A rental firm hires out welding cells to small steel fabricators, a few weeks at a time. It needs a floor-mounted, six-axis arc welding robot arm that carries its own wire feeder, wire spool and MIG/MAG torch. The control cabinet and the welding source stand apart.

Every hire brings a new crew, new fixtures, some collisions and a truck ride. The arm must survive running into its end stops, hang from a crane, and plug in at one place. It must not lose its position while it is stored unplugged. The torch cable is 18 mm thick and must not swing where it can catch on clamps. Spatter and grinding dust are everywhere.

The maker is a machine builder and will make 800 a year. It cannot grind gear teeth, and it cannot bore a large workpiece from both sides in one clamping.

| Need | Target or limit |
|---|---|
| Load on the tool face | 6 kg, centred up to 60 mm ahead of the face and 40 mm off its axis |
| Reach, base axis to wrist centre | 1,850 mm |
| Base swing; tool roll | ±150°; ±170° |
| Top speed, base to tool | 180, 180, 205, 430, 430 and 630°/s |
| Repeatability at the wire tip | ±0.1 mm |
| Mass with feeder, torch and full spool | 300 kg at most |
| Base on the floor, with its sockets | 500 x 650 mm at most |
| Protection | IP56 |
| Welding current | 250 A at 60% duty |
| Floor fixing | four M16 anchors on a 360 mm square |
| Tool face | ISO 9409-1-63-4-M6 |
| Wire | 15 kg spool, S300 of ISO 544 |

---

**What each axis must hold**

The reach splits into 170 mm from the base axis to the shoulder, 815 mm of lower arm, and a forearm of 840 mm set 210 mm above the elbow. The last two give √(840² + 210²) = 866 mm, so the wrist centre reaches 1,851 mm.

The shoulder is worst off with the arm stretched out level. I estimate 26 kg of lower arm at 0.35 m, 29 kg of elbow and feeder at 0.90 m, 11 kg of forearm at 1.41 m, 3 kg of wrist at 1.72 m and the load at 1.84 m. That is 67 kg m, or 660 N m. At the wrist, the load's centre lies 165 mm from the J5 axis: 6 × 9.81 × 0.165 = 9.7 N m, and about 11 N m with the wrist's own weight.

**The torch cable goes through the middle**

A torch cable outside the forearm would wrap round it as the tool rolls, and catch on clamps. So forearm, wrist and tool flange are hollow. The J4 tube has a 31 mm bore, which passes the 18 mm cable beside the 8 mm motor leads. The wrist's guide has a 41 mm bore.

This decides the J6 drive. A 110 mm wrist barrel with a 46 mm hole leaves 32 mm on each side, and even the smallest motor is 40 mm square. Both wrist motors therefore lie across the forearm. J5 has a belt and a strain-wave unit, 60:1 in all. J6 has a belt, a shaft along the J5 axis, a bevel pair and a pinion on a ring gear: 5 × 22/16 × 94/17 = 38:1. J5 turns this train too, and the controller corrects for it.

**The base turns round its cables**

A motor on the J1 axis would be simplest, but seven cables have to rise there. J1 gets a hollow cycloidal reducer with a lined steel sleeve through it. The motor stands beside it and drives through 26 and 85 teeth, 120:1 in all. The cables go once round the drum, which gives them 860 mm of free length: 168° of swing twists them 195° per metre, against the 360° they are made for.

J2 and J3 have no such need. Their motors sit on the axes and drive 121:1 cycloidal reducers directly.

| Axis | Motor | Needed, static | Rated at the joint |
|---|---|---|---|
| J2 | 2 kW | 660 N m | 780 N m |
| J3 | 1 kW | about 175 N m | 320 N m |
| J4 | 400 W | 11 N m | 53 N m |
| J5 | 100 W | 11 N m | 13.4 N m |
| J6 | 100 W | 2.4 N m | 10 N m |

J1 carries no weight in turning. Its 730 N m against some 110 kg m² brings the stretched arm to 120°/s, near its motor's rated speed, in about 0.3 s.

**The spool stays low**

J2 has 120 N m in hand. The full spool, 15.7 kg, would need 126 N m at the elbow, so it stands on the turret. The feeder rides behind the elbow, where the torch cable needs only 975 mm. A spring-loaded friction brake stops the spool from running on.

**Iron below the shoulder, aluminium above**

The base is grey iron and the turret ductile iron. Lower arm, elbow housing, forearm and wrist body are A356; in iron each would weigh about 2.6 times as much, and J2 could not hold them.

All are sand cast. A welded arm would need many curved plates and a jig for each link. Die casting cannot take the sand cores that form the closed tunnel in the lower arm. The castings have 1.2° of draft and 2.5 mm to machine. Since no large casting can be bored through from both sides in one clamping, turret and elbow have pick-up bores, cut with one side's seats and probed before the other side is bored. This matters because the sun gears of J2 and J3 ride on the motor shafts.

Small flanges and shafts are turned; plates and guards are laser cut.

**Joints that get hit**

J1 to J3 end on pressed 42CrMo4 pins of 25, 20 and 16 mm, each with a polyurethane sleeve. I size the J2 bolts for an emergency stop at twice its peak torque, 3,920 N m. Six M10 and twelve M8 of grade 10.9 hold by friction, which I put at 0.11 since the faces are bedded in sealant: 0.11 × (6 × 43 kN × 54 mm + 12 × 27 kN × 71 mm) = 4,060 N m. That is 4% over on a guessed friction, so not yet shown: scatter in bolt tension and the help of the 10 mm spring pin must be worked out. At J3 there is room for only nine M10 on a 56 mm circle, good for 1,190 N m. Two 12 mm spring pins must take the rest of an estimated 2,100 N m, 11 kN each; their pressure on the aluminium is still to be reckoned. Steel plates under these bolts keep them from sinking into the aluminium.

A shock sensor in the torch mount opens the stop circuit in a collision.

**Gears that are hobbed and hardened, not ground**

Unground teeth need room for run-out. Each J1 tooth is thinned by 0.08 mm, so the pair takes 0.16 / (2 tan 20°) = 0.22 mm of centre error. Behind the reducer, that play is only 0.1 mm at full reach. J6 has no reducer after its last mesh. Its pinion therefore runs in an eccentric cartridge, which is turned to set the mesh.

**Leads over the elbow**

Power, encoder, user, gas and air lines climb the lower arm as one 24 mm harness. Under one jacket they would bend over J3 as one thick cable, so the jacket ends below the joint. Six leads, none above 10 mm, cross loose under an aramid braid. The welding current has its own 35 mm² cable, 7.1 A/mm² at 250 A. A plastic plate, bushes and the spool's plastic hub insulate feeder and wire from the arm.

**Building and serving it**

The turret is built up with both reducers and motors, set on the base and bolted from below. The cable sleeve follows. Then come lower arm, elbow, forearm and wrist. Six of the eight J4 screws are driven along the torch cable's way and two through plugged holes in the forearm, and the J5 screws through the wrist body before the trunnion closes it.

All plugs and hoses meet on one rear panel. Two lithium cells keep the encoders' count and are changed from outside. J1 to J3 have grease inlets and drains. Slots tension the wrist belts, and reamed holes at each axis take a gauge for its zero. Four M12 threads in the foot take lifting eyes.

**Check against the brief**

- Load: met at a standstill; J2 is the tightest, 660 of 780 N m, and J5 is close behind, 11 of 13.4 N m. Link masses are estimates, and the load in motion is to be tested.
- Reach: met, 1,851 mm.
- Swing and roll: met, ±168° and ±190°. But J4 and J6 turned fully the same way twist the torch cable 380° in 975 mm, or 390° per metre. So the controller holds their sum to 350°, or 359° per metre.
- Speed: to be tested. 180°/s asks 3,630 rpm of the J2 motor, rated at 2,480; 430°/s asks 4,300 rpm at J4 and J5, rated at about 3,000. At top speed all six motors run above their rated speed, so their torque curves must confirm it.
- Repeatability: to be tested. The J6 spur mesh alone leaves about 0.13 mm of play at the wire tip. The 0.02 mm between the bevels' teeth adds about 0.02 mm there and J1 0.12 mm, 0.27 mm in all, where ±0.1 mm allows 0.2. So the controller brings J1 and J6 to each point slowly and always from the same side. The same flanks then bear each time, and all three plays drop out: 0.27 − 0.13 − 0.02 − 0.12 = 0. What reducers, belts and bearings add is to be tested on the whole arm.
- Mass: met, 261 kg, of which 26 kg is estimated welding equipment.
- Base: met, 416 x 573 mm.
- IP56: missed for the forearm's inside, which is open to the torch cable. A bulkhead with a sealed entry for the motor leads, and plugged holes for the two J4 screws driven through it, must close off the wrist's motors and belts. The J5 lead's way has to be worked out with it: a flat bulkhead across its present way leaves the lead 38 mm to step 37 mm aside, in bends of 19 mm, where three diameters ask for 24. Motors, reducers, plugs and connector boxes are sealed for it and are to be tested. The feed rolls and the spool lie open to dust: they need covers, and unplugged sockets need caps.
- Welding current: to be tested for heating; socket and torch are rated 350 A.
- Anchors and spool: met, with four 18 mm holes on a 360 mm square and a 50.2 mm hub for the spool's 50.5 mm bore.
- Tool face: met for threads, pin hole, 80 mm rim and centring bore. The flange is bored to 46 mm for the cable and its guide, 6 mm over the standard's 40. So the guide ends 7.5 mm behind the face, and a ring pressed in ahead of its seal holds the 40 mm bore, 7 mm deep. The cable passes it, and the flange grows no longer.
- End stops: not shown on J1 to J3. At 180°/s the stretched arm brings 110 × 3.14² / 2 = 540 J to J1's 7.5 mm sleeve: at least 72 kN, or 15 kN m at 214 mm, unless the arm itself gives. Thicker buffers, and the load on pins and arm, must be worked out, then tested. J4 to J6 have none and rely on the controller.
- Crane and single plug-in place: provided for; the folded robot's balance on its eyes must be calculated and the lift tested.
- Stored position: met, 2 × 2.4 Ah / 0.3 mA = 16,000 h unplugged.
- Truck ride: open; only the brakes hold the folded arm, and the jolts they can bear must be found.
- Torch cable: open. It runs inside, but the forearm's channel is open below and needs a strap to hold the slack.

Two more weak spots remain. At the 1,960 N m that J1's reducer can give, the lower arm's most strained places would come to an estimated 58 N/mm², against a fatigue limit of 60, even with a thickened corner. So thin a margin could drop the arm on someone: J1's drive is held to half that peak, 980 N m, for some 29 N/mm², and the arm still needs a fatigue test. Its stress at J2's peak, 1,960 N m, must still be worked out too. The braid over J3 rubs on the arm's hub and is a wearing part.

The model that follows doesn't have the bulkhead, covers, caps or strap yet. These, the end stops, the balance on the crane, the truck ride, the J2 and J3 bolted joints and the arm's stress at J2's peak hold up its release.

design.py (build123d, millimetres) builds the pieces and their assembly, and ends with product, the parts list, where each made piece names the folder of its shop programs. Its other words: bodies: what moves as one, the first standing still; joins: how the copies of a body hold; joints: a tree, each at 0 in the pose drawn; holds_by: the pair that keeps a setting, or hand, or load; couples: gears, screws, belts and cables; springs: their two ends; cables: drawn only; order: each copy with the way it comes from, and how far; show: about six seconds of the product at work; stands: false if it is held, hung or bolted down; mounted: what a wall, door or bench holds; slings: cloth or cord fast to two bodies; yearly: how many are made in a year; spec: the ratings, loads, sizes and flows of such a product; drives: what moves each axis; tools: tool points with their payload; tolerances: datums, sizes and fits that matter, by piece. Part 1 of 6:

FILE: design.py
"""Six-axis hollow-wrist arc welding robot, 6 kg, 1,850 mm reach, with its wire feeder, spool and torch."""
import math
from functools import cache
from typing import NamedTuple

from build123d import *


# ---------------------------------------------------------------- axes and pose
J2_X, J2_Z = 170, 502
ARM_LENGTH, ELBOW_OFFSET, FOREARM_LENGTH, FLANGE_X = 815, 210, 840, 100
POSE = {"J1": 0, "J2": 97, "J3": 9, "J4": 0, "J5": -51, "J6": 0}  # J2 from the forward horizontal; J3 is 0 with the forearm square
RANGE = {"J1": (-168, 168), "J2": (-50, 170), "J3": (-78, 150), "J4": (-190, 190), "J5": (-110, 130), "J6": (-190, 190)}

FLOOR = Location()  # base and turret: X forward, Y to the left, Z up
ARM = Pos(J2_X, 0, J2_Z) * Rot(0, 90 - POSE["J2"], 0)  # Z along the lower arm
ELBOW = ARM * Pos(0, 0, ARM_LENGTH) * Rot(0, -POSE["J3"], 0)  # X along the forearm, from J3
FOREARM = ELBOW * Pos(0, 0, ELBOW_OFFSET)  # X on J4
WRIST = FOREARM * Pos(FOREARM_LENGTH, 0, 0) * Rot(0, -POSE["J5"], 0)  # X on J6, from J5

# ---------------------------------------------------------------- shop standards
STOCK = 2.5  # machining allowance on castings
DRAFT = math.tan(math.radians(1.2))
LEAD = 0.5  # lead-in of seats and spigots
REAM_OVER = 0.55  # a reamed hole is drilled so much deeper
PLAY = 0.04  # taken off a spigot
NIP = 0.01  # interference of a bearing ring in its seat or on its journal
STAND_OFF = 0.3  # left between two pieces that clamp a bearing ring, so that they always bear on the ring
PRESS = 0.03  # interference of a pressed pin, tube or bush
LOAD_PLATE_T = 4  # steel under the output bolts, which would sink into cast aluminium
PIPE = 13.157  # 1/4 pipe thread of the grease and air ports
GASKET_T, GASKET_SHEET = 1.2, 1.5  # squeezed, and as cut
PITCH = {3: 0.5, 4: 0.7, 5: 0.8, 6: 1, 8: 1.25, 10: 1.5, 12: 1.75, PIPE: 1.337, 14: 1, 16: 1, 20: 1.5, 24: 1.5, 25: 1.5, 50: 1.5}
CLEARANCE = {3: 3.4, 4: 4.5, 5: 5.5, 6: 6.6, 8: 9, 10: 11, 12: 13.5}
CAP_HEAD = {3: (5.5, 2.5), 4: (7, 3), 5: (8.5, 4), 6: (10, 5), 8: (13, 6), 10: (16, 8), 12: (18, 10)}  # ISO 4762: diameter, key
BUTTON_HEAD = {3: (5.7, 1.65, 2), 4: (7.6, 2.2, 2.5), 5: (9.5, 2.75, 3), 6: (10.5, 3.3, 4)}  # ISO 7380: diameter, height, key
WASHER = {3: (3.2, 9, 0.8), 5: (5.3, 10, 1), 6: (6.4, 12, 1.6), 10: (10.5, 20, 2)}  # bore, outside, thickness: ISO 7093 for M3, ISO 7089
HARD_WASHER = {5: (5.3, 9, 1), 6: (6.4, 11, 1.6), 8: (8.4, 15, 1.6), 10: (10.5, 18, 1.6), 12: (13, 20, 2)}  # ISO 7092, 300 HV, under the reducers' output bolts
UP = (Align.CENTER, Align.CENTER, Align.MIN)
DOWN = (Align.CENTER, Align.CENTER, Align.MAX)


# ---------------------------------------------------------------- faces to build on: Z of each looks out of the work
def top(z, x=0, y=0):
    return Pos(x, y, z)


def under(z, x=0, y=0):
    return Plane((x, y, z), (1, 0, 0), (0, 0, -1)).location


def right(y, x=0, z=0):
    return Plane((x, y, z), (1, 0, 0), (0, -1, 0)).location


def left(y, x=0, z=0):
    return Plane((x, y, z), (1, 0, 0), (0, 1, 0)).location


def front(x, y=0, z=0):
    return Plane((x, y, z), (0, 1, 0), (1, 0, 0)).location


def back(x, y=0, z=0):
    return Plane((x, y, z), (0, 1, 0), (-1, 0, 0)).location


def polar(radius, angle, x=0, y=0):
    return x + radius * math.cos(math.radians(angle)), y + radius * math.sin(math.radians(angle))


def circle_of(at, pcd, angles, start=0):
    """Places on a pitch circle: so many at even steps, or at the angles listed."""
    angles = [k * 360 / angles for k in range(angles)] if isinstance(angles, int) else angles
    return [at * Pos(*polar(pcd / 2, start + a)) for a in angles]


def grid_of(at, across, along):
    return [at * Pos(u, v) for u in across for v in along]


# ---------------------------------------------------------------- sketches
def oblong(u0, u1, v0, v1, r):
    return [(u0 + r, v0 + r, r), (u1 - r, v0 + r, r), (u1 - r, v1 - r, r), (u0 + r, v1 - r, r)]


def heading_at(a, p, b):
    """The direction at p of the arc through three points."""
    return ((b - p).normalized() * (p - a).length + (p - a).normalized() * (b - p).length).normalized()


def arcs_meet(a, s, b, t):
    """Where two tangent arcs meet that leave a along s and reach b along t, and their direction there."""
    along, bent = (b - a).dot(s + t), 2 * (1 - s.dot(t))
    reach = (b - a).length ** 2 / (along + math.sqrt(along ** 2 + bent * (b - a).length ** 2))
    return (a + b + (s - t) * reach) / 2, (b - a - (s + t) * reach).normalized()


def flowing(points, inset):
    """Tangent arcs through the points, two between each pair."""
    points = [Vector(p) for p in points]
    after = points[1:] + points[:1]
    ways = [heading_at(a, p, b) for a, p, b in zip(points[-1:] + points, points, after)]
    edges, inward = [], lambda p, way: p + Vector(-way.Y, way.X) * inset
    for a, b, s, t in zip(points, after, ways, ways[1:] + ways[:1]):
        joint, way = arcs_meet(a, s, b, t)
        edges += [Edge.make_tangent_arc(inward(a, s), s, inward(joint, way)), Edge.make_tangent_arc(inward(joint, way), way, inward(b, t))]
    return edges


def taut(circles, inset):
    """Arcs and tangents round the circles; a negative radius makes a hollow."""
    centres, radii = [Vector(u, v) for u, v, _ in circles], [r - inset for _, _, r in circles]
    if len(circles) == 1:
        return [Edge.make_circle(radii[0], Plane(centres[0]))]
    edges, pairs = [], list(zip(centres, radii, centres[1:] + centres[:1], radii[1:] + radii[:1]))
    normals = [math.degrees(math.atan2((b - a).Y, (b - a).X) - math.acos((r - s) / (b - a).length)) for a, r, b, s in pairs]
    for (a, r, b, s), come, go in zip(pairs, normals[-1:] + normals, normals):
        sweep = (go - come) % 360 - (360 if r < 0 else 0)
        arc = [a + Vector(*polar(r, come + sweep * f)) for f in (0, 0.5, 1)]
        edges += [Edge.make_three_point_arc(*arc), Edge.make_line(arc[2], b + Vector(*polar(s, go)))]
    return edges


def outline(shape, inset=0.0):
    """A face, drawn anticlockwise through points (u, v) or round circles (u, v, radius)."""
    return Face(Wire((flowing if len(shape[0]) == 2 else taut)(shape, inset)))


def drafted(shape, facing, *levels, widest=None, inset=0.0):
    """Sections of an outline at the levels given, for a ruled loft; they lean in by the draft, away from the level that is widest."""
    widest = levels[0] if widest is None else widest
    return [outline(shape, inset + DRAFT * abs(level - widest)).moved(facing(level)) for level in levels]


def polygon(points, at=FLOOR):
    return Face(Wire.make_polygon(points)).moved(at)


def broken(steps, edge=LEAD):
    """A turned outline of (diameter, z), anticlockwise, with a chamfer on each square outside corner."""
    points, out = [Vector(d / 2, z) for d, z in steps], []
    for a, p, b in zip(points[-1:] + points, points, points[1:] + points[:1]):
        come, go = p - a, b - p
        size = min(edge, 0.4 * come.length, 0.4 * go.length)
        out += [p - come.normalized() * size, p + go.normalized() * size] if p.X > 0 and come.normalized().cross(go.normalized()).Z > 0.99 else [p]
    return [(round(2 * p.X, 3), round(p.Y, 3)) for p in out]


def section(steps):
    """The half section of a round piece, from (diameter, z), to revolve about Z."""
    return Face(Wire.make_polygon([(d / 2, 0, z) for d, z in steps]))


def round_body(at, steps):
    """A solid of revolution on a face, from its (diameter, z) steps."""
    return Solid.revolve(section([(0, steps[0][1]), *[s for s in steps if s[0]], (0, steps[-1][1])]), 360, Axis.Z).moved(at)


def boss(at, d, height):
    return round_body(at, [(d, 0), (d - 2 * DRAFT * height, height)])


def on_level(part, axis, level):
    """The edges that lie in one plane square to an axis."""
    return [e for e in part.edges() if all(abs((e @ t).dot(axis.direction) - level) < 1e-3 for t in (0, 0.3, 0.6, 1))]


# ---------------------------------------------------------------- machined features
class Seat(NamedTuple):
    """A round seat or spot face, cut down to the floor `at`; `fit` seats are finished to H7 and get a lead-in at their mouth."""
    name: str
    at: Location
    d: float
    height: float
    fit: bool = False

    def solids(self):
        mouth = [(self.d, self.height - LEAD), (self.d + 2 * LEAD, self.height)] if self.fit else [(self.d, self.height)]
        return [round_body(self.at, [(self.d, 0), *mouth])]


class Flat(NamedTuple):
    """A face milled down to `at`, inside an outline."""
    name: str
    at: Location
    shape: list
    height: float

    def solids(self):
        return [Solid.extrude(outline(self.shape), (0, 0, self.height)).moved(self.at)]


class Holes(NamedTuple):
    """Holes that are drilled, tapped or reamed to a depth below each of their places."""
    name: str
    places: list
    d: float
    depth: float
    kind: str = "drill"
    point: float = 140

    def drill(self):
        """Size and depth of the drilling."""
        if self.kind == "tap":
            return round(round((self.d - PITCH[self.d]) * 20) / 20, 2), self.depth + 2 * PITCH[self.d]
        return (self.d - 0.2, self.depth + REAM_OVER) if self.kind == "ream" else (self.d, self.depth)

    def solids(self):
        d, depth = self.drill()
        steps = [(0, -depth - d / 2 * math.tan(math.radians(90 - self.point / 2))), (d, -depth), *([(d, -self.depth), (self.d, -self.depth)] if d != self.d else []), (self.d, 0)]
        return [round_body(at, steps) for at in self.places]


class Screws(NamedTuple):
    """A set of screws: their places are the seats of the heads, and they clamp `grip` before their thread begins."""
    d: int
    length: int
    grip: float
    places: list
    head: str = "ISO4762"
    grade: str = ""

    def mouths(self):
        return [at * Pos(0, 0, -self.grip) for at in self.places]

    def tapped(self, name):
        return Holes(name, self.mouths(), self.d, self.length - self.grip + 1.5 * PITCH[self.d] + 0.2, "tap")

    def cleared(self, name):
        return Holes(name, self.places, CLEARANCE[self.d], self.grip + 0.5)

    def spot_faces(self, name, d, height):
        return [Seat(name, at, d, height) for at in self.places]

    def on_washers(self, t):
        """The same set with a washer under each head."""
        return self._replace(grip=self.grip + t, places=[at * Pos(0, 0, t) for at in self.places])

    def seen_from(self, at):
        """The same set in the coordinates of a piece that stands at `at`."""
        return self._replace(places=[at.inverse() * p for p in self.places])

    def points(self, at):
        return [(p.position.X, p.position.Y) for p in self.seen_from(at).places]


class Dowels(NamedTuple):
    """Pins that stand half their length out of the joint face at their places. Those of the axes are spring pins, which take up the holes' scatter and leave no play."""
    d: int
    length: int
    places: list

    def seats(self, name):
        return Holes(name, self.places, self.d, self.length / 2 + 1, "ream")

    def sockets(self, at):
        """Their holes in the mating piece, which stands at `at`."""
        return Holes("dowel holes", [at.inverse() * p * under(0) for p in self.places], self.d, self.length / 2 + 1)


class Stop(NamedTuple):
    """A steel pin, pressed `depth` into a casting, with a polyurethane sleeve under its head."""
    pin: float
    sleeve: float
    height: float
    depth: float
    at: Location

    def cuts(self):
        return [Seat("stop pad", self.at, self.sleeve + 4, 4), Seat("stop pin seat", self.at * top(-self.depth), self.pin, self.depth, True)]

    def profile(self):
        shank, head, neck = self.pin + PRESS, self.pin + 4, self.height - 2
        return broken([(0, -self.depth), (shank, -self.depth), (shank, neck), (head, neck), (head, self.height), (0, self.height)])


def mastering(*places):
    """Each axis has a reamed hole on either side of its seam; a two-pin gauge enters both only at the axis's zero (J2 upright)"""
    return Holes("mastering holes", list(places), 4, 6, "ream", 118)


def machine(cuts):
    """Takes the features off the part that is being built."""
    for flat in [cut for cut in cuts if isinstance(cut, Flat)]:
        add(flat.solids(), mode=Mode.SUBTRACT)
    for kind in (Seat, Holes):
        if tools := [solid for cut in cuts if isinstance(cut, kind) for solid in cut.solids()]:
            add(tools, mode=Mode.SUBTRACT)


# ---------------------------------------------------------------- bought drives, to catalogue sizes
class Servo(NamedTuple):
    flange: float
    plate: float  # thickness under the screw heads
    length: float
    pilot: float
    pilot_height: float
    pcd: float
    screw: int
    shaft: float
    shaft_length: float
    key: float  # width; 0 for a shaft with a flat


class Cycloidal(NamedTuple):
    """Sizes along the axis run from the output face toward the motor."""
    output: float
    nose: float
    nose_z: float
    flange: float
    flange_z: float
    seat_z: float
    pilot: float
    length: float
    bore: float
    ratio: float


SERVO_130 = Servo(130, 12, 176, 110, 5, 145, 8, 22, 50, 6)
SERVO_80 = Servo(80, 8, 138, 70, 3, 90, 6, 19, 35, 6)
SERVO_60 = Servo(60, 7, 130, 50, 3, 70, 5, 14, 30, 5)
SERVO_40 = Servo(40, 5, 108, 30, 2.5, 46, 4, 8, 25, 0)
J1_UNIT = Cycloidal(180, 208, 5, 250, 38, 58, 205, 70, 81, 36.75)
J2_UNIT = Cycloidal(160, 188, 7, 222, 29, 44, 190, 82, 31, 121)
J3_UNIT = Cycloidal(116, 134, 4, 170, 10, 28, 138, 64, 21, 121)
WAVE_RATIO = 50
GAP = 0.3  # between the parts of a bought unit

# ---------------------------------------------------------------- base
FOOT, FOOT_HEIGHT, FOOT_WAIST, FOOT_CORNER = 416, 20, 396, 28
ANCHOR_SPACING, ANCHOR_HOLE = 360, 18  # four M16 anchors
EYE_X, EYE_Y, EYE_THREAD = 135, 190, 12  # four eye bolts go in here to sling the folded robot
DOWEL_Y, DOWEL_HOLE, DOWEL_DEPTH = 180, 12, 14
DRUM_D, DRUM_TOP, BASE_WALL = 384, 203, 10
BOX_X, BOX_WIDTH, BOX_TOP = -330, 304, 150
DECK_UNDER, DECK_TOP, J1_OUTPUT_Z = 122, 150, 147
FLOOR_OPENING, FLOOR_PLATE_D, FLOOR_PLATE_Z, FLOOR_PLATE_T = 288, 322, 7, 2
PANEL_Z, PANEL_WIDTH, PANEL_HEIGHT, PANEL_T = 77, 280, 128, 4
PANEL_FACE = back(BOX_X, 0, PANEL_Z)
PANEL = PANEL_FACE * top(GASKET_T)
PANEL_OPENING = oblong(-120, 120, -47, 47, 12)
SLEEVE_D, SLEEVE_BORE, SLEEVE_FLANGE_D, SLEEVE_FLANGE_T, SLEEVE_TOP = 60, 54, 88, 4, 278
LINER_T, CABLE_GRIP = 1, 0.6  # the holes that hold a cable are so much under its size
TRANSIT_D, TRANSIT_X, LOOP_Z = 70, (-204, -172), 56  # the cables leave the sealed connector box for the drum
ENTRY_R, LOOP_R, RISE_R, RISE_ANGLE = 85, 60, 66, 290  # the bends of their loop in the drum
SLEEVE_WAYS = {"harness": (-13, 0, 24), "weld": (7, -17, 12), "J1 power": (19, -7, 10), "J1 encoder": (4, -3, 7), "J2 power": (19, 6, 10), "J2 encoder": (6, 19, 7), "earth": (-8, -19, 4)}  # x, y, diameter
J1_INLET_ANGLE, J1_INLET_Z, J1_SUMP_Z, J1_RISER_R = 100, 136, 144, 55
J1_INLET = top(J1_INLET_Z) * Rot(0, 0, J1_INLET_ANGLE) * front(DRUM_D / 2 - 2)
J1_MASTER = Rot(0, 0, 150) * front(DRUM_D / 2 - 3, 0, DRUM_TOP)
J1_STOP = Stop(25, 40, 42, 44, J1_BUFFER := top(BOX_TOP + 2, -214))
WELL_FLOOR, WELL_DRAIN_D = DECK_TOP - 6, 12  # the well round the J1 reducer empties through the drum's wall, 8 below the reducer's running gap
WELL_DRAINS = [Rot(0, 0, a) * front(DRUM_D / 2, 0, WELL_FLOOR + 4) for a in (60, 90, 120)]
FOOT_PLAN = [(sx * x, sy * y, r) for sx, sy, way in ((1, 1, 1), (-1, 1, -1), (-1, -1, 1), (1, -1, -1))
             for x, y, r in [(ANCHOR_SPACING / 2, ANCHOR_SPACING / 2, FOOT_CORNER), (157, FOOT / 2 - 1, -6), (EYE_X, FOOT / 2 - 13, 13), (110, FOOT_WAIST / 2 + 14, -14)][::way]]
BOX_PLAN = [(BOX_X + 8, -140, 14), (-262, -136, 16), (-190, -150, -38), (-120, -96, 16), (-120, 96, 16), (-190, 150, -38), (-262, 136, 16), (BOX_X + 8, 140, 14)]

J1_OUTPUT_SCREWS = Screws(12, 45, J1_OUTPUT_Z - DECK_UNDER, circle_of(under(DECK_UNDER), 150, 9))
SLEEVE_SCREWS = Screws(5, 12, SLEEVE_FLANGE_T, circle_of(under(DECK_UNDER - SLEEVE_FLANGE_T), 74, 4, 45))
FLOOR_SCREWS = Screws(5, 10, FLOOR_PLATE_T, circle_of(under(FLOOR_PLATE_Z - FLOOR_PLATE_T), 306, 6, 30), "ISO7380")
PANEL_SCREWS = Screws(5, 14, PANEL_T + GASKET_T, grid_of(PANEL * Pos(0, 0, PANEL_T), (-130, -44, 44, 130), (-56, 56)))
J1_DOWELS = Dowels(10, 24, circle_of(top(J1_OUTPUT_Z), 150, (20,)))

# the connector panel, seen from behind with Y down
OUTSIDE, INSIDE = top(PANEL_T), under(0)
POWER_SOCKET, SIGNAL_SOCKET, SOCKET_WINDOW = OUTSIDE * Pos(-92, 0, GASKET_T), OUTSIDE * Pos(-42, 0, GASKET_T), 35  # each stands on its flange gasket
POWER_PITCH, SIGNAL_PITCH = 103, 83  # between the screws of heavy-duty housings of size 16 B and 10 B
USER_SOCKET, WELD_SOCKET, EARTH_STUD = OUTSIDE * Pos(2, -12), OUTSIDE * Pos(2, 27), OUTSIDE * Pos(-8, -38)
HOSE_UNIONS = grid_of(OUTSIDE, (37,), (-28, 0, 28))
SOCKET_O_RING, UNION_O_RING, O_RING_SQUEEZE = (26, 2), (16, 1.5), 0.25  # bore and cord; each lies in a groove under its fitting's collar, and seals on the panel
BOARD_SIZE, BOARD_T, STANDOFF = (56, 46), 1.6, 8
BOARD, BATTERY_SEAT = INSIDE * Pos(84, 19, STANDOFF), OUTSIDE * Pos(86, 26)
BATTERY_WINDOW, BATTERY_FLANGE, BATTERY_FLANGE_T = oblong(-27.5, 27.5, -16, 16, 3), oblong(-37, 37, -23, 23, 4), 3
FOAM_T, FOAM_SHEET = 1.3, 2  # the battery box's gasket, squeezed and as cut
BATTERY = BATTERY_SEAT * top(FOAM_T)
SOCKET_SCREWS = Screws(4, 10, 4 + GASKET_T, [p for at, pitch in ((POWER_SOCKET, POWER_PITCH), (SIGNAL_SOCKET, SIGNAL_PITCH)) for p in grid_of(at * Pos(0, 0, 4), (-16, 16), (-pitch / 2, pitch / 2))])
BOARD_SCREWS = Screws(3, 6, BOARD_T, grid_of(BOARD * Pos(0, 0, BOARD_T), (-24, 24), (-19, 19)), "ISO7380")
LUG_T, LOCK_WASHER_T, LUG_TAIL = 1, 0.7, front(20, 0, 2.5)
EARTH_SCREW = Screws(6, 14, LUG_T + LOCK_WASHER_T, [EARTH_STUD * top(LUG_T + LOCK_WASHER_T)])  # thread sealant closes the panel's tapped hole; the lugs bear on bare metal
BATTERY_SCREWS = Screws(3, 8, BATTERY_FLANGE_T + FOAM_T, grid_of(BATTERY * top(BATTERY_FLANGE_T), (-32, 32), (-18, 18)), "ISO7380")

# ---------------------------------------------------------------- turret
TURRET_UNDER, TURRET_TOP, TURRET_WALL = J1_OUTPUT_Z + J1_UNIT.seat_z, 322, 10
RING_D, RING_WIDTH = 252, 108
TULIP = [(TURRET_UNDER - STOCK, -188, 188, 188, 188), (232, -189, 191, 190, 190), (277, -189, 205, 195, 195), (325, -189, 242, 205, 198), (395, -189, 300, 222, 200)]  # z, rear, front, right, left
SCOOP = [(226, -300, 275, 204, 300), (233, -290, 255, 186, 290), (246, -280, 238, 170, 280), (280, -275, 218, 150, 275), (310, -272, 200, 136, 272), (TURRET_TOP, -268, 184, 123, 268)]
RING_SIDE = [(J2_X, J2_Z, RING_D / 2), (70, 240, 22), (158, 240, 22), (95, 450, 198)]
WEDGE_SIDE = [(16, 240, 12), (236, 240, 12), (140, 376, 12), (22, 376, 12)]
WEDGE_FLANK, WEDGE_FRONT = [(-160, 214), (-24, 400), (-170, 400), (-170, 214)], [(208, 276), (320, 276), (320, 400), (112, 400)]
WEDGE_ROOM = [(238, 150, -100, 45), (262, 168, -108, 40), (284, 170, -92, 22), (312, 164, -73, 14), (376, 115, -27, 10)]  # z, front, flank, corner radius: the buttress is cored out to walls of 12
WEDGE_ROOM_BACK, WEDGE_ROOM_Y = 60, -1
RIM_WALL, RIM_ROOM = 16, oblong(36, 250, RING_WIDTH + 2, 250, 8)  # the rim beside the leg is cored out too
FEED_RIB = [(130, TURRET_UNDER - STOCK), (184, TURRET_UNDER - STOCK), (184, 256), (160, 256), (146, 230), (130, 230)]  # radius, z: through it the reducer's bolt ring is fed from the spool pad
FEED_RIB_WIDTH, FEED_RIB_ANGLE = 32, 112
OUTLET_Y, OUTLET_T = -191, 5
OUTLET_SIDE = [(-150, 235, 7), (-21, 235, 7), (-58, 308, 7), (-150, 308, 7)]
HARNESS_GLAND, WELD_GLAND = right(OUTLET_Y - OUTLET_T, -74, 267), right(OUTLET_Y - OUTLET_T, -129, 269)
HARNESS_GLAND_D, WELD_GLAND_D, GLAND_FLANGE_T = 58, 46, 4
J1_DOG_X, J1_DOG_WIDTH, J1_DOG_Z, J1_DOG_ROOT = (195, 224), 34, (174, 238, 274), 60  # z of its foot, its shoulder, and where it runs out in the flank
J1_MODULE, J1_PINION_TEETH, J1_GEAR_TEETH, J1_MOTOR_ANGLE = 2, 26, 85, 103
J1_MOTOR_XY = polar(J1_MODULE * (J1_PINION_TEETH + J1_GEAR_TEETH) / 2, J1_MOTOR_ANGLE)
J1_MOTOR_Z, J1_GEAR_Z, J1_GEAR_FACE, J1_BEARING_Z, GEAR_ROOF = 290, 233, 18, 254, 280
J1_BEARING, J1_SEAL, J1_SEAL_Z = (80, 100, 10), (SLEEVE_D, 80, 8), 267  # bore, outside, width
J1_PICK_UP, J2_PICK_UP, J3_PICK_UP = 70, 56, 43  # bored through with the seats on one side of a casting, and probed to bore those on the other
TURRET_EARTH = top(GEAR_ROOF, -72, -26)
TURRET_EARTH_SCREW = EARTH_SCREW._replace(places=[TURRET_EARTH * top(EARTH_SCREW.grip)])
J1_PORT = top(GEAR_ROOF, -68, 0)
BUSH_T, BUSH_SHEET, BUSH_PLATE_T, BUSH_PCD, BUSH_ANGLES = 5, 6, 2.5, 94, (47, 170, 320)  # the bush that holds the cables over the sleeve, squeezed and as cut
BUSH = top(GEAR_ROOF + STOCK)
BUSH_SCREWS = Screws(5, 16, BUSH_T + BUSH_PLATE_T, circle_of(BUSH * top(BUSH_T + BUSH_PLATE_T), BUSH_PCD, BUSH_ANGLES), "ISO7380")
TRAY_Z, DRAIN_D = 233, 10
TRAY_DRAINS = [back(-192, 0, TRAY_Z + 4), left(192, 30, TRAY_Z + 4)]
J2_OUTPUT_Y = -27
J2_SEAT_Y, J2_SEAL_Y, J2_SEAL = J2_OUTPUT_Y + J2_UNIT.seat_z, 84, (40, 62, 7)
J2_PORT = top(J2_Z + RING_D / 2 - 4, J2_X, 66)
J2_LEAD_HOLE, J2_LEAD_HOLE_D = left(RING_WIDTH - 2.5, 128, 346), 32
J2_PLUG_ANGLE = 45  # the motor's plugs look down and back
J2_STOP_RADIUS, J2_BUFFER_ANGLE, J2_LUG_Y = 130, -8, -22
J2_LUG_ANGLES = (RANGE["J2"][0] + J2_BUFFER_ANGLE - 15, RANGE["J2"][1] + J2_BUFFER_ANGLE + 15)
POINTER, POINTER_T = right(-2, 262, 393), 2
HOOD_Y, HOOD_T, HOOD_WIDTH, HOOD_RADIUS, HOOD_TOP, HOOD_FRONT = -50, 1.5, 85, 110, 397, -2
GUARD_D, GUARD_END, GUARD_T, GUARD_FLANGE_D, GUARD_FLANGE_T, GUARD_GAP = 190, 292, 1.5, 250, 2, 50
GUARD_SEAT_D, GUARD_NOTCH_ANGLE = 224, 16
APRON_X, APRON_END, APRON_Z, APRON_BEND = (115, 215), 262, 389, 20  # under the guard; it keeps spatter off the motor's plugs
SPOOL_PAD_Y, SPOOL_X, SPOOL_Z, SPOOL_BRACKET_T = 200, -82, 483, 6

J1_CASE_SCREWS = Screws(10, 35, J1_UNIT.seat_z - J1_UNIT.flange_z, circle_of(under(J1_OUTPUT_Z + J1_UNIT.flange_z), 233, 14))
J1_MOTOR = under(J1_MOTOR_Z, *J1_MOTOR_XY) * Rot(0, 0, 90)
J2_MOTOR = right(RING_WIDTH, J2_X, J2_Z) * Rot(0, 0, -90 - J2_PLUG_ANGLE)
J2_CASE_SCREWS = Screws(8, 30, J2_UNIT.seat_z - J2_UNIT.flange_z, circle_of(right(J2_OUTPUT_Y + J2_UNIT.flange_z, J2_X, J2_Z), 204, 16, 11.25), grade="10.9")
GUARD_SCREWS = Screws(5, 12, GUARD_FLANGE_T, circle_of(left(RING_WIDTH + GUARD_FLANGE_T, J2_X, J2_Z), 206, 3, J2_PLUG_ANGLE), "ISO7380")
HOOD_SCREWS = Screws(5, 10, HOOD_T, grid_of(right(HOOD_Y - HOOD_T), (-140, -30), (340,)), "ISO7380")
OUTLET_SCREWS = Screws(6, 14, OUTLET_T, [right(OUTLET_Y - OUTLET_T, x, z) for x, z in ((-148, 237), (-27, 237), (-60, 306), (-148, 306))], "ISO7380")
POINTER_SCREWS = Screws(4, 10, POINTER_T, grid_of(POINTER * Pos(0, 0, POINTER_T), (0,), (-9, 9)), "ISO7380")
HARNESS_GLAND_SCREWS, WELD_GLAND_SCREWS = [Screws(4, 8, GLAND_FLANGE_T, circle_of(at * Pos(0, 0, GLAND_FLANGE_T), d - 10, n, 90), "ISO7380")
                                           for at, d, n in ((HARNESS_GLAND, HARNESS_GLAND_D, 6), (WELD_GLAND, WELD_GLAND_D, 4))]
SPINDLE = left(SPOOL_PAD_Y + SPOOL_BRACKET_T, SPOOL_X, SPOOL_Z)
SPINDLE_SCREWS = Screws(8, 25, SPOOL_BRACKET_T, circle_of(SPINDLE * under(-SPOOL_BRACKET_T), 44, 3, 90))
SPOOL_D, SPOOL_WIDTH, SPOOL_BORE, DRIVE_HOLE, DRIVE_RADIUS = 300, 100, 50.5, 10, 44.5  # spool S300 of ISO 544, at its least bore; it may be 103 wide
SPOOL_SEAT, DISC_D, DISC_T = 43, 360, 3
DISC_Z = SPOOL_SEAT + SPOOL_WIDTH
SPINDLE_FOOT_D, SPINDLE_SHOULDER, SPINDLE_D, SPINDLE_END, LINING_T = 70, 33, 30, 105, 2
HUB_D, HUB_FLANGE_D, HUB_END, HUB_POCKET_D, HUB_POCKET_Z = SPOOL_BORE - 0.3, 125, 163, 40, SPINDLE_END + 2  # the flange reaches over two diameters past the drive pin's centre
HUB_THREAD, HUB_NUT_D, HUB_NUT_T = 50, 76, 12  # the nut clamps disc and spool on the hub, and all turn together
THRUST_T, KEY_PIN_R, STUD_LENGTH, STUD_DEPTH = 3, 11, 60, 20
BRAKE_WIRE, BRAKE_SPRING_D, BRAKE_COILS, BRAKE_FREE, BRAKE_FITTED = 2, 16, 4, 24, 18  # 90 N as set, for 12 N of pull on the wire; the nut sets 60 to 135 N
BRAKE_SPRING_Z = HUB_POCKET_Z + THRUST_T
SPOOL_ROOF_Z, CONDUIT_XY, CONDUIT_D = 714, (-200, 290), 13
J1_SEAT, J2_CASE = top(J1_OUTPUT_Z), left(J2_OUTPUT_Y, J2_X, J2_Z)
J1_GEAR = top(J1_GEAR_Z) * Rot(0, 0, J1_MOTOR_ANGLE)
J1_PINION = top(J1_GEAR_Z - 0.5, *J1_MOTOR_XY) * Rot(0, 0, J1_MOTOR_ANGLE + 180 / J1_PINION_TEETH)
J1_INPUT_D, J1_INPUT_BORE, J1_INPUT_FLANGE_D, J1_PINION_HUB, J1_PINION_LENGTH = 80, 66, 112, 40, 40
J1_GEAR_SCREWS = Screws(5, 20, 10.5, circle_of(top(12.5), 100, 6))
J1_SET_SCREW = front(19.5, 0, 30)
J2_INPUT_SCREW = Screws(6, 60, 48, [right(RING_WIDTH - SERVO_130.shaft_length - 48, J2_X, J2_Z)])
SPOOL_BRACKET_SCREWS = Screws(10, 20, SPOOL_BRACKET_T, [left(SPOOL_PAD_Y + SPOOL_BRACKET_T, x, z) for x in (-96, -36) for z in (244, 281)])


def motor_screws(servo, at, length, angles=4):
    return Screws(servo.screw, length, servo.plate, circle_of(at * under(-servo.plate), servo.pcd, angles, 45))


J1_MOTOR_SCREWS, J2_MOTOR_SCREWS = motor_screws(SERVO_130, J1_MOTOR, 25), motor_screws(SERVO_130, J2_MOTOR, 25)

# ---------------------------------------------------------------- lower arm: (x, z) from the side, (y, z) from the front
ARM_PARTING, ARM_FLOOR, ARM_WALL, ARM_EDGE = -76, -70, 7, 4
J2_HUB_D, J2_HUB_Y, J3_HUB_D, J3_HUB_Y, J3_DISH_Y = 196, -24, 156, -45, -103
ARM_SIDE = [*[polar(105, a) for a in range(200, 361, 32)], (99, 42), (84, 88), (62, 162), (40, 246), (23, 320), (11, 416), (9, 516), (17, 616), (34, 698), (61, 760),
            *[polar(84, a, 0, ARM_LENGTH) for a in range(-10, 111, 30)], (-82, 858), (-118, 790), (-141, 720), (-152, 645), (-156, 539), (-153, 421), (-145, 319), (-137, 234), (-126, 141), (-113, 45)]
ARM_OUTER_FACE = [(-88, -130), (-94, 0), (-106, 150), (-114, 300), (-117, 500), (-117, 700), (-113, 930)]
ARM_INNER_FACE = [(-28, -130), (-31, 0), (-50, 130), (-60, 260), (-62, 450), (-63, 700), (-63, 930)]
ARM_CREASE_X, ARM_BEVEL = -78, 0.21
BEAD_CENTRE, BEAD_RADIUS, BEAD_ANGLES, BEAD_HEIGHT = (1850, 588), 1926, (178.7, 191.5), 2  # the bead from opening to opening, under the saddles' screws
ARM_LOWER_OPENING = [*[polar(93, a) for a in range(200, 361, 32)], (86, 38), (60, 90), (28, 147), (-10, 196), (-50, 219), (-78, 211), (-93, 175), (-101, 105), (-99, 30)]
ARM_UPPER_OPENING = [(-77, 620), (-45, 638), (0, 699), (38, 756), *[polar(72, a, 0, ARM_LENGTH) for a in range(0, 121, 30)], (-76, 842), (-102, 785), (-116, 715), (-106, 645)]
ARM_TUNNEL = [(-60, 150), (0, 170), (20, 250), (2, 400), (-2, 520), (4, 620), (-10, 690), (-70, 710), (-125, 680), (-140, 600), (-142, 480), (-138, 385), (-134, 330), (-123, 255), (-98, 196)]
ARM_PAD = [(-140, 140, 20), (-67, 140, 20), (-72, 232, 25), (-130, 296, 25)]  # it thickens the outer wall at the lower opening's back corner, which every swing of J1 strains
ARM_PAD_LEVELS = ((-112, 0), (-90, 15))  # y and inset: its flanks slope, and clear the harness
J3_OUTPUT_Y, J3_CAP_D, J3_CAP_SEAT, J3_SCREW_Y = -52, 82, 76, -80
J3_DOG, J3_DOG_Y = oblong(-20, 35, ARM_LENGTH - 116, ARM_LENGTH - 89, 5), -46
J3_BACK_DOG, J3_MASTER_Z = oblong(-108, -66, ARM_LENGTH - 33, ARM_LENGTH - 1, 5), 12  # the one stop pin of J3 runs between the two dogs
HARNESS_D, HARNESS_X, HARNESS_CLAMP_Y, HARNESS_CLAMP_REACH = 24, (-38, -38, -72, -72), -78, 29
HARNESS_CLAMP_Z, SADDLE_WIDTH = (129, 176, 662, 712), 18
JACKET_END = top(HARNESS_CLAMP_Z[-1] - 14, HARNESS_X[-1], HARNESS_CLAMP_Y - HARNESS_D / 2)  # from here the harness crosses J3 as loose leads in a braided sleeve
J3_BOW, BRAID_T = [(-64, -117, 781), (6, -149, 818), (57, -159, 853)], 0.8
HARNESS_LEADS = {"power": (10, 6.1, 270), "encoders": (7, 7.6, 124), "user": (6, 1.9, 74), "gas": (6, 7.9, 53), "upper air": (8, 7.1, 186), "lower air": (8, 7.1, 354)}  # diameter; radius and angle in the pack
WELD_CABLE_D, WELD_CLAMPS, WELD_CLAMP_Y, WELD_CLAMP_REACH, CLAMP_T = 12, [(-67, 265), (-96, 575)], -119, 22, 1.5
J2_DRAIN_ANGLE = -82
J2_PORT_OUT, J3_PORT_OUT = right(ARM_FLOOR + 3, *polar(66, J2_DRAIN_ANGLE)), right(J3_SCREW_Y, 0, ARM_LENGTH)
J2_STOP = Stop(20, 30, 21, 32, J2_BUFFER := left(-30, *polar(J2_STOP_RADIUS, 90 + J2_BUFFER_ANGLE)))

BOLT_GROUPS, J2_BOLT_Y, J2_PCD, J2_ANGLES, J2_RIM_PCD, J2_RIM_ANGLES = (92, 212, 332), ARM_FLOOR + 3, 108, (-10, 10), 142, (-22, -9, 9, 22)
J2_OUTPUT_SCREWS = Screws(10, 55, J2_OUTPUT_Y - J2_BOLT_Y, circle_of(right(J2_BOLT_Y), J2_PCD, [g + a for g in BOLT_GROUPS for a in J2_ANGLES]), grade="10.9")
J2_RIM_SCREWS = Screws(8, 55, J2_OUTPUT_Y - J2_BOLT_Y, circle_of(right(J2_BOLT_Y), J2_RIM_PCD, [g + a for g in BOLT_GROUPS for a in J2_RIM_ANGLES]), grade="10.9")
J2_LOAD_PLATES = [right(J2_BOLT_Y + LOAD_PLATE_T) * Rot(0, 0, g) for g in BOLT_GROUPS]
J2_LOAD_SHAPE = [(*polar(J2_PCD / 2, J2_ANGLES[0]), 10.5), *[(*polar(J2_RIM_PCD / 2, a), 9) for a in J2_RIM_ANGLES], (*polar(J2_PCD / 2, J2_ANGLES[1]), 10.5)]
J3_OUTPUT_SCREWS = Screws(10, 50, J3_OUTPUT_Y - J3_SCREW_Y + LOAD_PLATE_T, circle_of(J3_PORT_OUT * top(LOAD_PLATE_T), 56, 9), grade="10.9")
J2_CARRIER, J3_CARRIER = left(J2_OUTPUT_Y), left(J3_OUTPUT_Y, 0, ARM_LENGTH)
J2_DOWELS = Dowels(10, 24, circle_of(J2_CARRIER, 130, (-32,)))
J3_DOWEL_PCD, J3_DOWEL_WALL = 82, 7
J3_DOWELS = Dowels(12, 32, circle_of(J3_CARRIER, J3_DOWEL_PCD, (20, 180)))  # with the bolts' friction they bear an emergency stop of 2,100 N m
HARNESS_CLAMP_SCREWS = Screws(6, 10, CLAMP_T, [right(HARNESS_CLAMP_Y - CLAMP_T, x + HARNESS_CLAMP_REACH, z) for x, z in zip(HARNESS_X, HARNESS_CLAMP_Z)], "ISO7380")
WELD_CLAMP_SCREWS = Screws(6, 10, CLAMP_T, [right(WELD_CLAMP_Y - CLAMP_T, x + WELD_CLAMP_REACH, z) for x, z in WELD_CLAMPS], "ISO7380")


# ---------------------------------------------------------------- toothed belts
class Belt(NamedTuple):
    """Its first pulley is the driven one, at the origin; the motor's lies along X."""
    pitch: float
    teeth: int
    driven: int
    driver: int
    width: float

    def radii(self):
        return self.driven * self.pitch / math.tau, self.driver * self.pitch / math.tau

    def span(self):
        """Centre distance, and the angle of the runs."""
        (r1, r2), distance = self.radii(), self.teeth * self.pitch / 3
        for _ in range(20):
            a = math.asin((r1 - r2) / distance)
            distance = (self.teeth * self.pitch - r1 * (math.pi + 2 * a) - r2 * (math.pi - 2 * a)) / (2 * math.cos(a))
        return distance, a

    def pulleys(self):
        """Both pulleys' places, each turned so that a groove takes a tooth of the belt."""
        (r1, r2), (distance, a) = self.radii(), self.span()
        lag = (self.pitch / 2 - distance * math.cos(a)) % self.pitch
        return Rot(0, 0, math.degrees(math.pi / 2 - a + self.pitch / 2 / r1)), Pos(distance, 0) * Rot(0, 0, math.degrees(math.pi / 2 - a - lag / r2))


J4_BELT, J5_BELT, J6_BELT = Belt(5, 70, 42, 35, 15), Belt(3, 300, 24, 20, 9), Belt(3, 250, 80, 16, 9)

# ---------------------------------------------------------------- elbow housing
LEG_RIGHT, LEG_LEFT, SHELF_Z = -34, 50, 106
LEG_SIDE = [(0, 0, 98), (116, -6, 21), (259, 141, 18), (134, 134, 14), (90, SHELF_Z + 22, -22), (-30, SHELF_Z - 40, 40)]
LEG_POCKET = [(126, 26, 13), (214, 116, 10), (140, 112, 12), (90, SHELF_Z + 22, -36), (86, 80, 11), (88, 42, -26)]  # it keeps clear of the stop pin's seat
LEG_RECESS = [(118, 22, 10), (208, 112, 9), (140, 118, 9), (110, 72, 9)]
BARREL_D, BARREL_BACK, BARREL_FRONT, BARREL_RIBS, BARREL_RIB_Z = 162, 178, 277, (189, 240), 304
J3_SEAT_Y, J3_SEAL_Y, J3_SEAL = J3_OUTPUT_Y + J3_UNIT.seat_z, 34, (30, 47, 7)
J3_PORT = left(LEG_LEFT, -52, 0)
J3_STOP_RADIUS, J3_BUFFER_ANGLE = 100, 19.5
J3_STOP = Stop(16, 24, 20, 40, J3_BUFFER := right(LEG_RIGHT - 1, *polar(J3_STOP_RADIUS, J3_BUFFER_ANGLE)))
J4_SEAT_X, J4_PLATE_X, J4_PLATE_T, J4_BELT_X = 250, 172, 8, 193
J4_FLANGE_D, J4_FLANGE_T, J4_BODY_D, J4_BODY_DEPTH, J4_OUTPUT_D, J4_OUTPUT_Z, J4_INPUT_Z = 147, 11, 115, 32.5, 97, 25, -39.5  # hollow strain wave unit 32
J4_MOTOR_Y = J4_BELT.span()[0]
J4_PLATE_SHAPE = [(0, 0, 54), (J4_MOTOR_Y, 0, 48)]
TUBE_D, TUBE_BORE, TUBE_FLANGE_T, TUBE_SPIGOT, J4_SEAL = 35, 31, 3, 56, (35, 47, 7)
JUNCTION_X, JUNCTION_Z, JUNCTION_Y, JUNCTION_BACK, JUNCTION_FLOOR, JUNCTION_COVER_Y = 195, 200, -105, -62, -73, -134
JUNCTION_ANGLES = (25, 80, 130, 182, 280, 335)
JUNCTION_SIDE = [(JUNCTION_X, JUNCTION_Z - 8, 68), (JUNCTION_X, JUNCTION_Z + 8, 68)]
JUNCTION_ROOM = [(JUNCTION_X - 2, JUNCTION_Z - 8, 53), (JUNCTION_X - 2, JUNCTION_Z + 8, 53)]
GLAND_PAD, GLAND_THREAD, GLAND_ROOM = right(JUNCTION_FLOOR + 2, 158, JUNCTION_Z), 25, 19  # milled flat, with room for a socket round each gland
JUNCTION_GLANDS = grid_of(GLAND_PAD, (0,), (GLAND_ROOM, -GLAND_ROOM))
OUTLETS_Y = (JUNCTION_Y + JUNCTION_FLOOR) / 2
FEEDER_GLAND = back(129, OUTLETS_Y, JUNCTION_Z + 4)
AIR_OUTLETS = [back(134, OUTLETS_Y, JUNCTION_Z + z) for z in (30, -30)]
JUNCTION_BLOCK = right(JUNCTION_FLOOR + 2, 212, JUNCTION_Z)
SPOUT_END, SPOUT_ANGLE, SPOUT_WIDTH, SPOUT_Y, SPOUT_TOP = (130, 126), -128, 44, -123.5, -141
SPOUT_GLAND_D, SPOUT_GLAND_DEPTH, SPOUT_FLANGE_T = 29, 20, 3
BRAID_DEPTH, INSERT_DEPTH, INSERT_SPREAD = 5, 11, 1.15  # the gland clamps the sleeve's end; behind that the leads part, and its insert seals and grips each one
FEEDER_X, FEEDER_BRACKET_T, INSULATOR_T = -120, 5, 5
FEEDER = top(SHELF_Z + FEEDER_BRACKET_T + INSULATOR_T, FEEDER_X)

J3_MOTOR = right(LEG_LEFT)
J3_CASE_SCREWS = Screws(6, 25, 11.5, circle_of(right(J3_SEAT_Y - 11.5), 155, 16, 11.25), grade="12.9")  # their friction alone bears an emergency stop; black, since plating would embrittle them
J3_CASE = left(J3_OUTPUT_Y)
J3_INPUT_SCREW = Screws(6, 45, 33, [right(LEG_LEFT - SERVO_80.shaft_length - 33)])
J3_MOTOR_SCREWS = motor_screws(SERVO_80, J3_MOTOR, 20)
J4_UNIT = front(J4_SEAT_X, 0, ELBOW_OFFSET)
J4_UNIT_SCREWS = Screws(5, 20, J4_FLANGE_T, circle_of(J4_UNIT * Pos(0, 0, J4_FLANGE_T), 132, 12, 15))
J4_PLATE = back(J4_PLATE_X, 0, ELBOW_OFFSET)
J4_PLATE_SCREWS = Screws(5, 16, J4_PLATE_T, [J4_PLATE * Pos(u, v, J4_PLATE_T) for u, v in ((-46, 0), (-8, 46), (-8, -46))])
J4_DOWELS = Dowels(5, 14, grid_of(J4_PLATE, (18,), (-46, 46)))  # they centre the lip seal
J4_SLIDE, J4_SLIDE_T, J4_SLIDE_TRAVEL = J4_PLATE * top(J4_PLATE_T, J4_MOTOR_Y), 6, (-2, 1)  # the motor goes in 2 short of its place, and is drawn out to tension the belt
J4_SLIDE_SCREWS = Screws(5, 25, J4_PLATE_T + J4_SLIDE_T, [J4_SLIDE * Pos(u, way * v, J4_SLIDE_T) for u, v in ((-9, 41), (37, 18)) for way in (1, -1)])

J4_WINDOW, J4_WINDOW_THREAD = J4_PLATE * top(J4_PLATE_T, 31, 30), 20  # the belt is seen and plucked through it
J4_MOTOR_X = J4_PLATE_X - J4_PLATE_T - J4_SLIDE_T
J4_MOTOR = front(J4_MOTOR_X, J4_MOTOR_Y, ELBOW_OFFSET)
J4_MOTOR_SCREWS = motor_screws(SERVO_60, J4_MOTOR, 12)
J4_BELT_PLANE = front(J4_BELT_X, 0, ELBOW_OFFSET)
J4_INPUT_D, J4_REGISTER, J4_PULLEY_FACE = 54, 3, J4_SEAT_X + J4_INPUT_Z - J4_BELT_X  # the pulley's hub is recessed H7 over the end of the wave generator
J4_PULLEY_SCREWS = Screws(3, 30, 22, circle_of(under(J4_PULLEY_FACE - 22), 47, 6))
J4_PULLEY_CUTS = [Seat("register", top(J4_PULLEY_FACE), J4_INPUT_D, J4_REGISTER, True)]
JUNCTION_SCREWS = Screws(4, 16, 8, [right(JUNCTION_Y - 8, *polar(62, a, JUNCTION_X, JUNCTION_Z + (8 if 0 < a < 180 else -8))) for a in JUNCTION_ANGLES])
ELBOW_EARTH = JUNCTION_BLOCK * Pos(-26, 22) * Rot(0, 0, -90)
ELBOW_EARTH_SCREW = EARTH_SCREW._replace(places=[ELBOW_EARTH * top(EARTH_SCREW.grip)])
BLOCK_SCREWS = Screws(4, 10, 3, grid_of(JUNCTION_BLOCK * Pos(0, 0, 3), (0,), (-36, 36)))
FEEDER_BRACKET_SCREWS = Screws(8, 16, FEEDER_BRACKET_T, grid_of(top(SHELF_Z + FEEDER_BRACKET_T), (30, 62), (0, 32)))
FEEDER_BUSH_D, FEEDER_COLLAR_D, FEEDER_COLLAR_T = 9, 16, 2  # the feeder is at welding voltage, and its screws must not touch the bracket
FEEDER_SCREWS = Screws(6, 25, FEEDER_COLLAR_T + FEEDER_BRACKET_T + INSULATOR_T, grid_of(under(SHELF_Z - FEEDER_COLLAR_T, FEEDER_X), (-36, 36), (-2, -56)))

# ---------------------------------------------------------------- forearm
ROOT_X, ROOT_D, ROOT_WEB = J4_SEAT_X + J4_OUTPUT_Z + TUBE_FLANGE_T, 148, 14
CHEEK_Y, FORK_Y, FORK_X, CHANNEL_Y, CHANNEL_TOP, COVER_Y, COVER_WALL = 74, 61, 715, 43, 20, 90, 4
WRIST_END_R = 56
CHEEK_ARCH = [(FOREARM_LENGTH, 0, WRIST_END_R), (470, -1513, 1600), (380, 55, 30), (430, 20, 86)]
LEFT, RIGHT = 1, -1
CHEEK_SIDE = {RIGHT: [(385, -17, 33), (610, -1028, -1000), (690, -380, -350), *CHEEK_ARCH], LEFT: [(381, -4, 33), (590, -1119, -1100), (672, -372, -350), *CHEEK_ARCH]}
ROOT_ROWS = [(ROOT_X - STOCK, 74, -74, 74, 1.0), (305, 73.5, -72, 76, 1.0), (345, 72, -63, 79, 1.1), (390, 69, -52, 81, 1.25), (450, 64, -36, 80, 1.3)]  # x, half width, under, over, fullness
FOREARM_LUGS = [(oblong(668, 692, 66, 83, 3), (LEFT, RIGHT)), (oblong(790, 814, 54, 72, 3), (RIGHT,)),  # pads for the user's hose clips
                (oblong(FOREARM_LENGTH + 52, FOREARM_LENGTH + 61, -13, -3, 2), (LEFT, RIGHT))]  # zero mark of J5
MOTOR_SEAT_Y, MOTOR_PLATE_T, MOTOR_Z, POCKET_Y, BELT_Y = 58, 4, 50, 71, 78.25
J5_SEAT_Y, J5_BOSS_D, J5_BOSS_Y, J5_FLANGE_D, J5_FLANGE_T, J5_BODY_D, J5_OUTPUT_D, J5_OUTPUT_Y = 65, 84, 52, 80, 7, 62, 54, 38  # hat-type strain wave unit 17 of standard length, 80 x 34
J5_BEARING, J5_BEARING_Y = (40, 52, 7), -64
J5_MOTOR_X, J6_MOTOR_X = [FOREARM_LENGTH - math.sqrt(belt.span()[0] ** 2 - MOTOR_Z ** 2) for belt in (J5_BELT, J6_BELT)]
J5_MOTOR, J6_MOTOR = left(MOTOR_SEAT_Y, J5_MOTOR_X, MOTOR_Z) * Rot(0, 0, 180), right(-MOTOR_SEAT_Y, J6_MOTOR_X, MOTOR_Z) * Rot(0, 0, 180)
J5_BELT_PLANE = left(BELT_Y, FOREARM_LENGTH) * Rot(0, 0, math.degrees(math.atan2(-MOTOR_Z, J5_MOTOR_X - FOREARM_LENGTH)))
J6_BELT_PLANE = right(-BELT_Y, FOREARM_LENGTH) * Rot(0, 0, math.degrees(math.atan2(MOTOR_Z, J6_MOTOR_X - FOREARM_LENGTH)))
ARCH_POINTS = [(356, 42), (472, 80), (594, 75), (712, 62), (820, 50), (886, -17)]
COVER_POINTS = {RIGHT: [*ARCH_POINTS, (800, -40), (717, -24), (601, -21), (481, -29), (372, -39)], LEFT: [*ARCH_POINTS, (800, -36), (717, -17), (601, -12), (481, -17), (370, -27)]}

J4_PCD, J4_BOLT_FACE = 72, Seat("bolt face", front(ROOT_X + ROOT_WEB), 86, STOCK + 1)  # spot-faced backward, through the tube's seat
J4_OUTPUT_SCREWS = Screws(6, 30, ROOT_WEB + TUBE_FLANGE_T, circle_of(J4_BOLT_FACE.at, J4_PCD, 8, 22.5))
FOREARM_DOWELS = Dowels(6, 20, circle_of(back(ROOT_X), J4_PCD, 2))  # through the tube's flange into the reducer
DRIVER_WAY_D = 12  # six of these screws are driven along the way of the torch cable, and two through the motor bay, by holes in the fork's end wall
DRIVER_WAYS = [at * top(FORK_X - ROOT_X - ROOT_WEB) for at in J4_OUTPUT_SCREWS.places if at.position.Z > CHANNEL_TOP]
J5_UNIT = left(J5_SEAT_Y, FOREARM_LENGTH)
J5_UNIT_SCREWS = Screws(3, 10, 4, circle_of(J5_UNIT * Pos(0, 0, 4), 72, 8, 22.5))
J5_PLATE_SCREWS, J6_PLATE_SCREWS = [Screws(4, 12, MOTOR_PLATE_T, grid_of(at * Pos(0, 0, MOTOR_PLATE_T), (-32, 32), (0,))) for at in (J5_MOTOR, J6_MOTOR)]
J5_MOTOR_SCREWS, J6_MOTOR_SCREWS = [motor_screws(SERVO_40, at, 10, 2) for at in (J5_MOTOR, J6_MOTOR)]
COVER_SCREWS = {way: Screws(4, 16, 9, [facing(way * (CHEEK_Y + 9), x, z) for x, z in COVER_POINTS[way]]) for way, facing in ((LEFT, left), (RIGHT, right))}

# ---------------------------------------------------------------- wrist
WRIST_D, WRIST_BACK, WRIST_FRONT, WRIST_BORE = 110, 46, 79, 46
WRIST_FACE = WRIST_FRONT - 2  # the J6 bearing stands out of it, and centres its cover
GEAR_LUG_Y, GEAR_LUG_R, OUTPUT_LUG_Y, OUTPUT_LUG_R = (-59, -23), 40, (24, 40), 31
J6_MODULE, J6_PINION_TEETH, J6_GEAR_TEETH = 0.7, 17, 94
BEVEL_MODULE, BEVEL_PINION_TEETH, BEVEL_GEAR_TEETH, BEVEL_FACE, BEVEL_SHIFT = 1, 16, 22, 4.5, 0.2
J6_SHAFT_Y = -J6_MODULE * (J6_PINION_TEETH + J6_GEAR_TEETH) / 2
J6_BEARING, J6_SEAL, J6_INNER_SEAL, PINION_BEARING, INPUT_BEARING = (60, 90, 13), (72, 86, 7), (45, 52, 4), (8, 22, 7), (8, 22, 7)
J6_BEARING_X, J6_GEAR_FACE, J6_ROOM_X, PINION_BEARING_X = WRIST_FRONT - J6_BEARING[2], 7, 53, (16, 46)
CARTRIDGE_D, ECCENTRIC, SHIM_T = 26, 0.2, 0.5  # turning the pinion's cartridge sets the spur mesh, and the shims are chosen to set the bevels
CARTRIDGE, BEVEL_ROOM_D = front(0, J6_SHAFT_Y, ECCENTRIC), 24
TRUNNION_SEAT_DEPTH, PINION_ROOM_D, PINION_ROOM_DEPTH = 4.5, 20, 16  # below the trunnion's pilot the bore narrows, and leaves a wall of 5 to the ways of the J5 screws
J6_COVER_T, FLANGE_D, FLANGE_PCD = 13, 80, 63  # tool face after ISO 9409-1-63-4-M6
CENTRING_D, CENTRING_T = 40, 7  # its centring bore, in a ring ahead of the cable guide
TRUNNION_PILOT, TRUNNION_END = 25, -72
ADAPTER_D, ADAPTER_T, SENSOR_END, NECK_D, NECK_BEND_X, NECK_ANGLE = 88, 22, 235, 17, 358, 31

J5_PCD, J5_KEY_WAY_D = 40, 9.3  # the ways to the J5 screws end flat, as seats for their washers
J5_OUTPUT_SCREWS = Screws(5, 16, 8, circle_of(right(J5_OUTPUT_Y - 8), J5_PCD, (66, 114, 246, 294)))
WRIST_DOWEL = Dowels(5, 14, circle_of(left(J5_OUTPUT_Y), J5_PCD, 1))
TRUNNION_SCREWS = Screws(3, 14, 9, circle_of(right(GEAR_LUG_Y[0] - 9), 31, 6, 30))
J6_COVER_SCREWS = Screws(4, 20, WRIST_FRONT + 9 - WRIST_FACE, circle_of(front(WRIST_FRONT + 9), 100, 8, 22.5))
J6_GEAR_SCREWS = Screws(3, 16, J6_GEAR_FACE + 2 + STAND_OFF, circle_of(back(J6_BEARING_X - J6_GEAR_FACE), 53, 6))
RETAINING_SCREWS = Screws(3, 6, 0, grid_of(CARTRIDGE * top(J6_ROOM_X), (7.5,), (-14.3, 14.3)), "ISO7380")
J6_PORTS = [back(-GEAR_LUG_R, J6_SHAFT_Y), under(-WRIST_D / 2, 60)]  # M5: grease goes in at the bevels, through the pinion's bearings, and out past the ring gear
ADAPTER_SCREWS = Screws(6, 20, 12, circle_of(front(FLANGE_X + 12), FLANGE_PCD, 4, 45))
DOWEL = front(FLANGE_X, 0, FLANGE_PCD / 2)
TRUNNION, J6_GEAR, J6_FACE = right(GEAR_LUG_Y[0]), back(J6_BEARING_X), front(WRIST_FRONT)
J6_SHAFT, BEVEL_AXIS = front(0, J6_SHAFT_Y) * Rot(0, 0, 180), right(J6_SHAFT_Y)
NOZZLE = Pos(NECK_BEND_X, 0, 0) * Rot(0, NECK_ANGLE, 0) * front(0)
NECK_SET_SCREW = top(NECK_D / 2 + 10, SENSOR_END - 16)
NECK_KEY, NECK_KEY_X = (14, 4, 3), SENSOR_END - 20  # the neck goes back one way only
SENSOR_SCREWS = Screws(4, 30, 21, circle_of(front(FLANGE_X + ADAPTER_T + 21), 78, 4, 15))


# ================================================================ castings: the skin, the room that the core leaves, and what is machined
def oval(at, u0, u1, v0, v1, fullness=1.0):
    """A closed section of four arcs through its extremes; they swell as fullness grows past 1."""
    u, v = (u0 + u1) / 2, 0
    ends, corners = [(u1, v), (u, v1), (u0, v), (u, v0)], [(u1, v1), (u0, v1), (u0, v0), (u1, v0)]
    pull = 0.5523 * fullness
    arcs = [Edge.make_bezier(a, Vector(a) + (Vector(c) - Vector(a)) * pull, Vector(b) + (Vector(c) - Vector(b)) * pull, b) for a, c, b in zip(ends, corners, ends[1:] + ends[:1])]
    return Face(Wire(arcs)).moved(at)


@cache
def base_skin():
    with BuildPart() as skin:
        loft(drafted(BOX_PLAN, top, -STOCK, BOX_TOP), ruled=True)
        fillet(on_level(skin, Axis.Z, BOX_TOP), 4)
        add(boss(top(1), DRUM_D, DRUM_TOP + STOCK - 1))
        with BuildPart() as foot:
            loft(drafted(FOOT_PLAN, top, -STOCK, FOOT_HEIGHT), ruled=True)
            fillet(on_level(foot, Axis.Z, FOOT_HEIGHT), 1.5)
        add(round_body(top(FOOT_HEIGHT - 1), [(DRUM_D + 12, 0), (DRUM_D + 10, 1), (DRUM_D + 3, 3), (DRUM_D - 3, 10)]))  # blend at the foot of the drum
        add(boss(J1_BUFFER * Pos(0, 0, -10), J1_STOP.sleeve + 2, 10 + STOCK))
    return skin.part
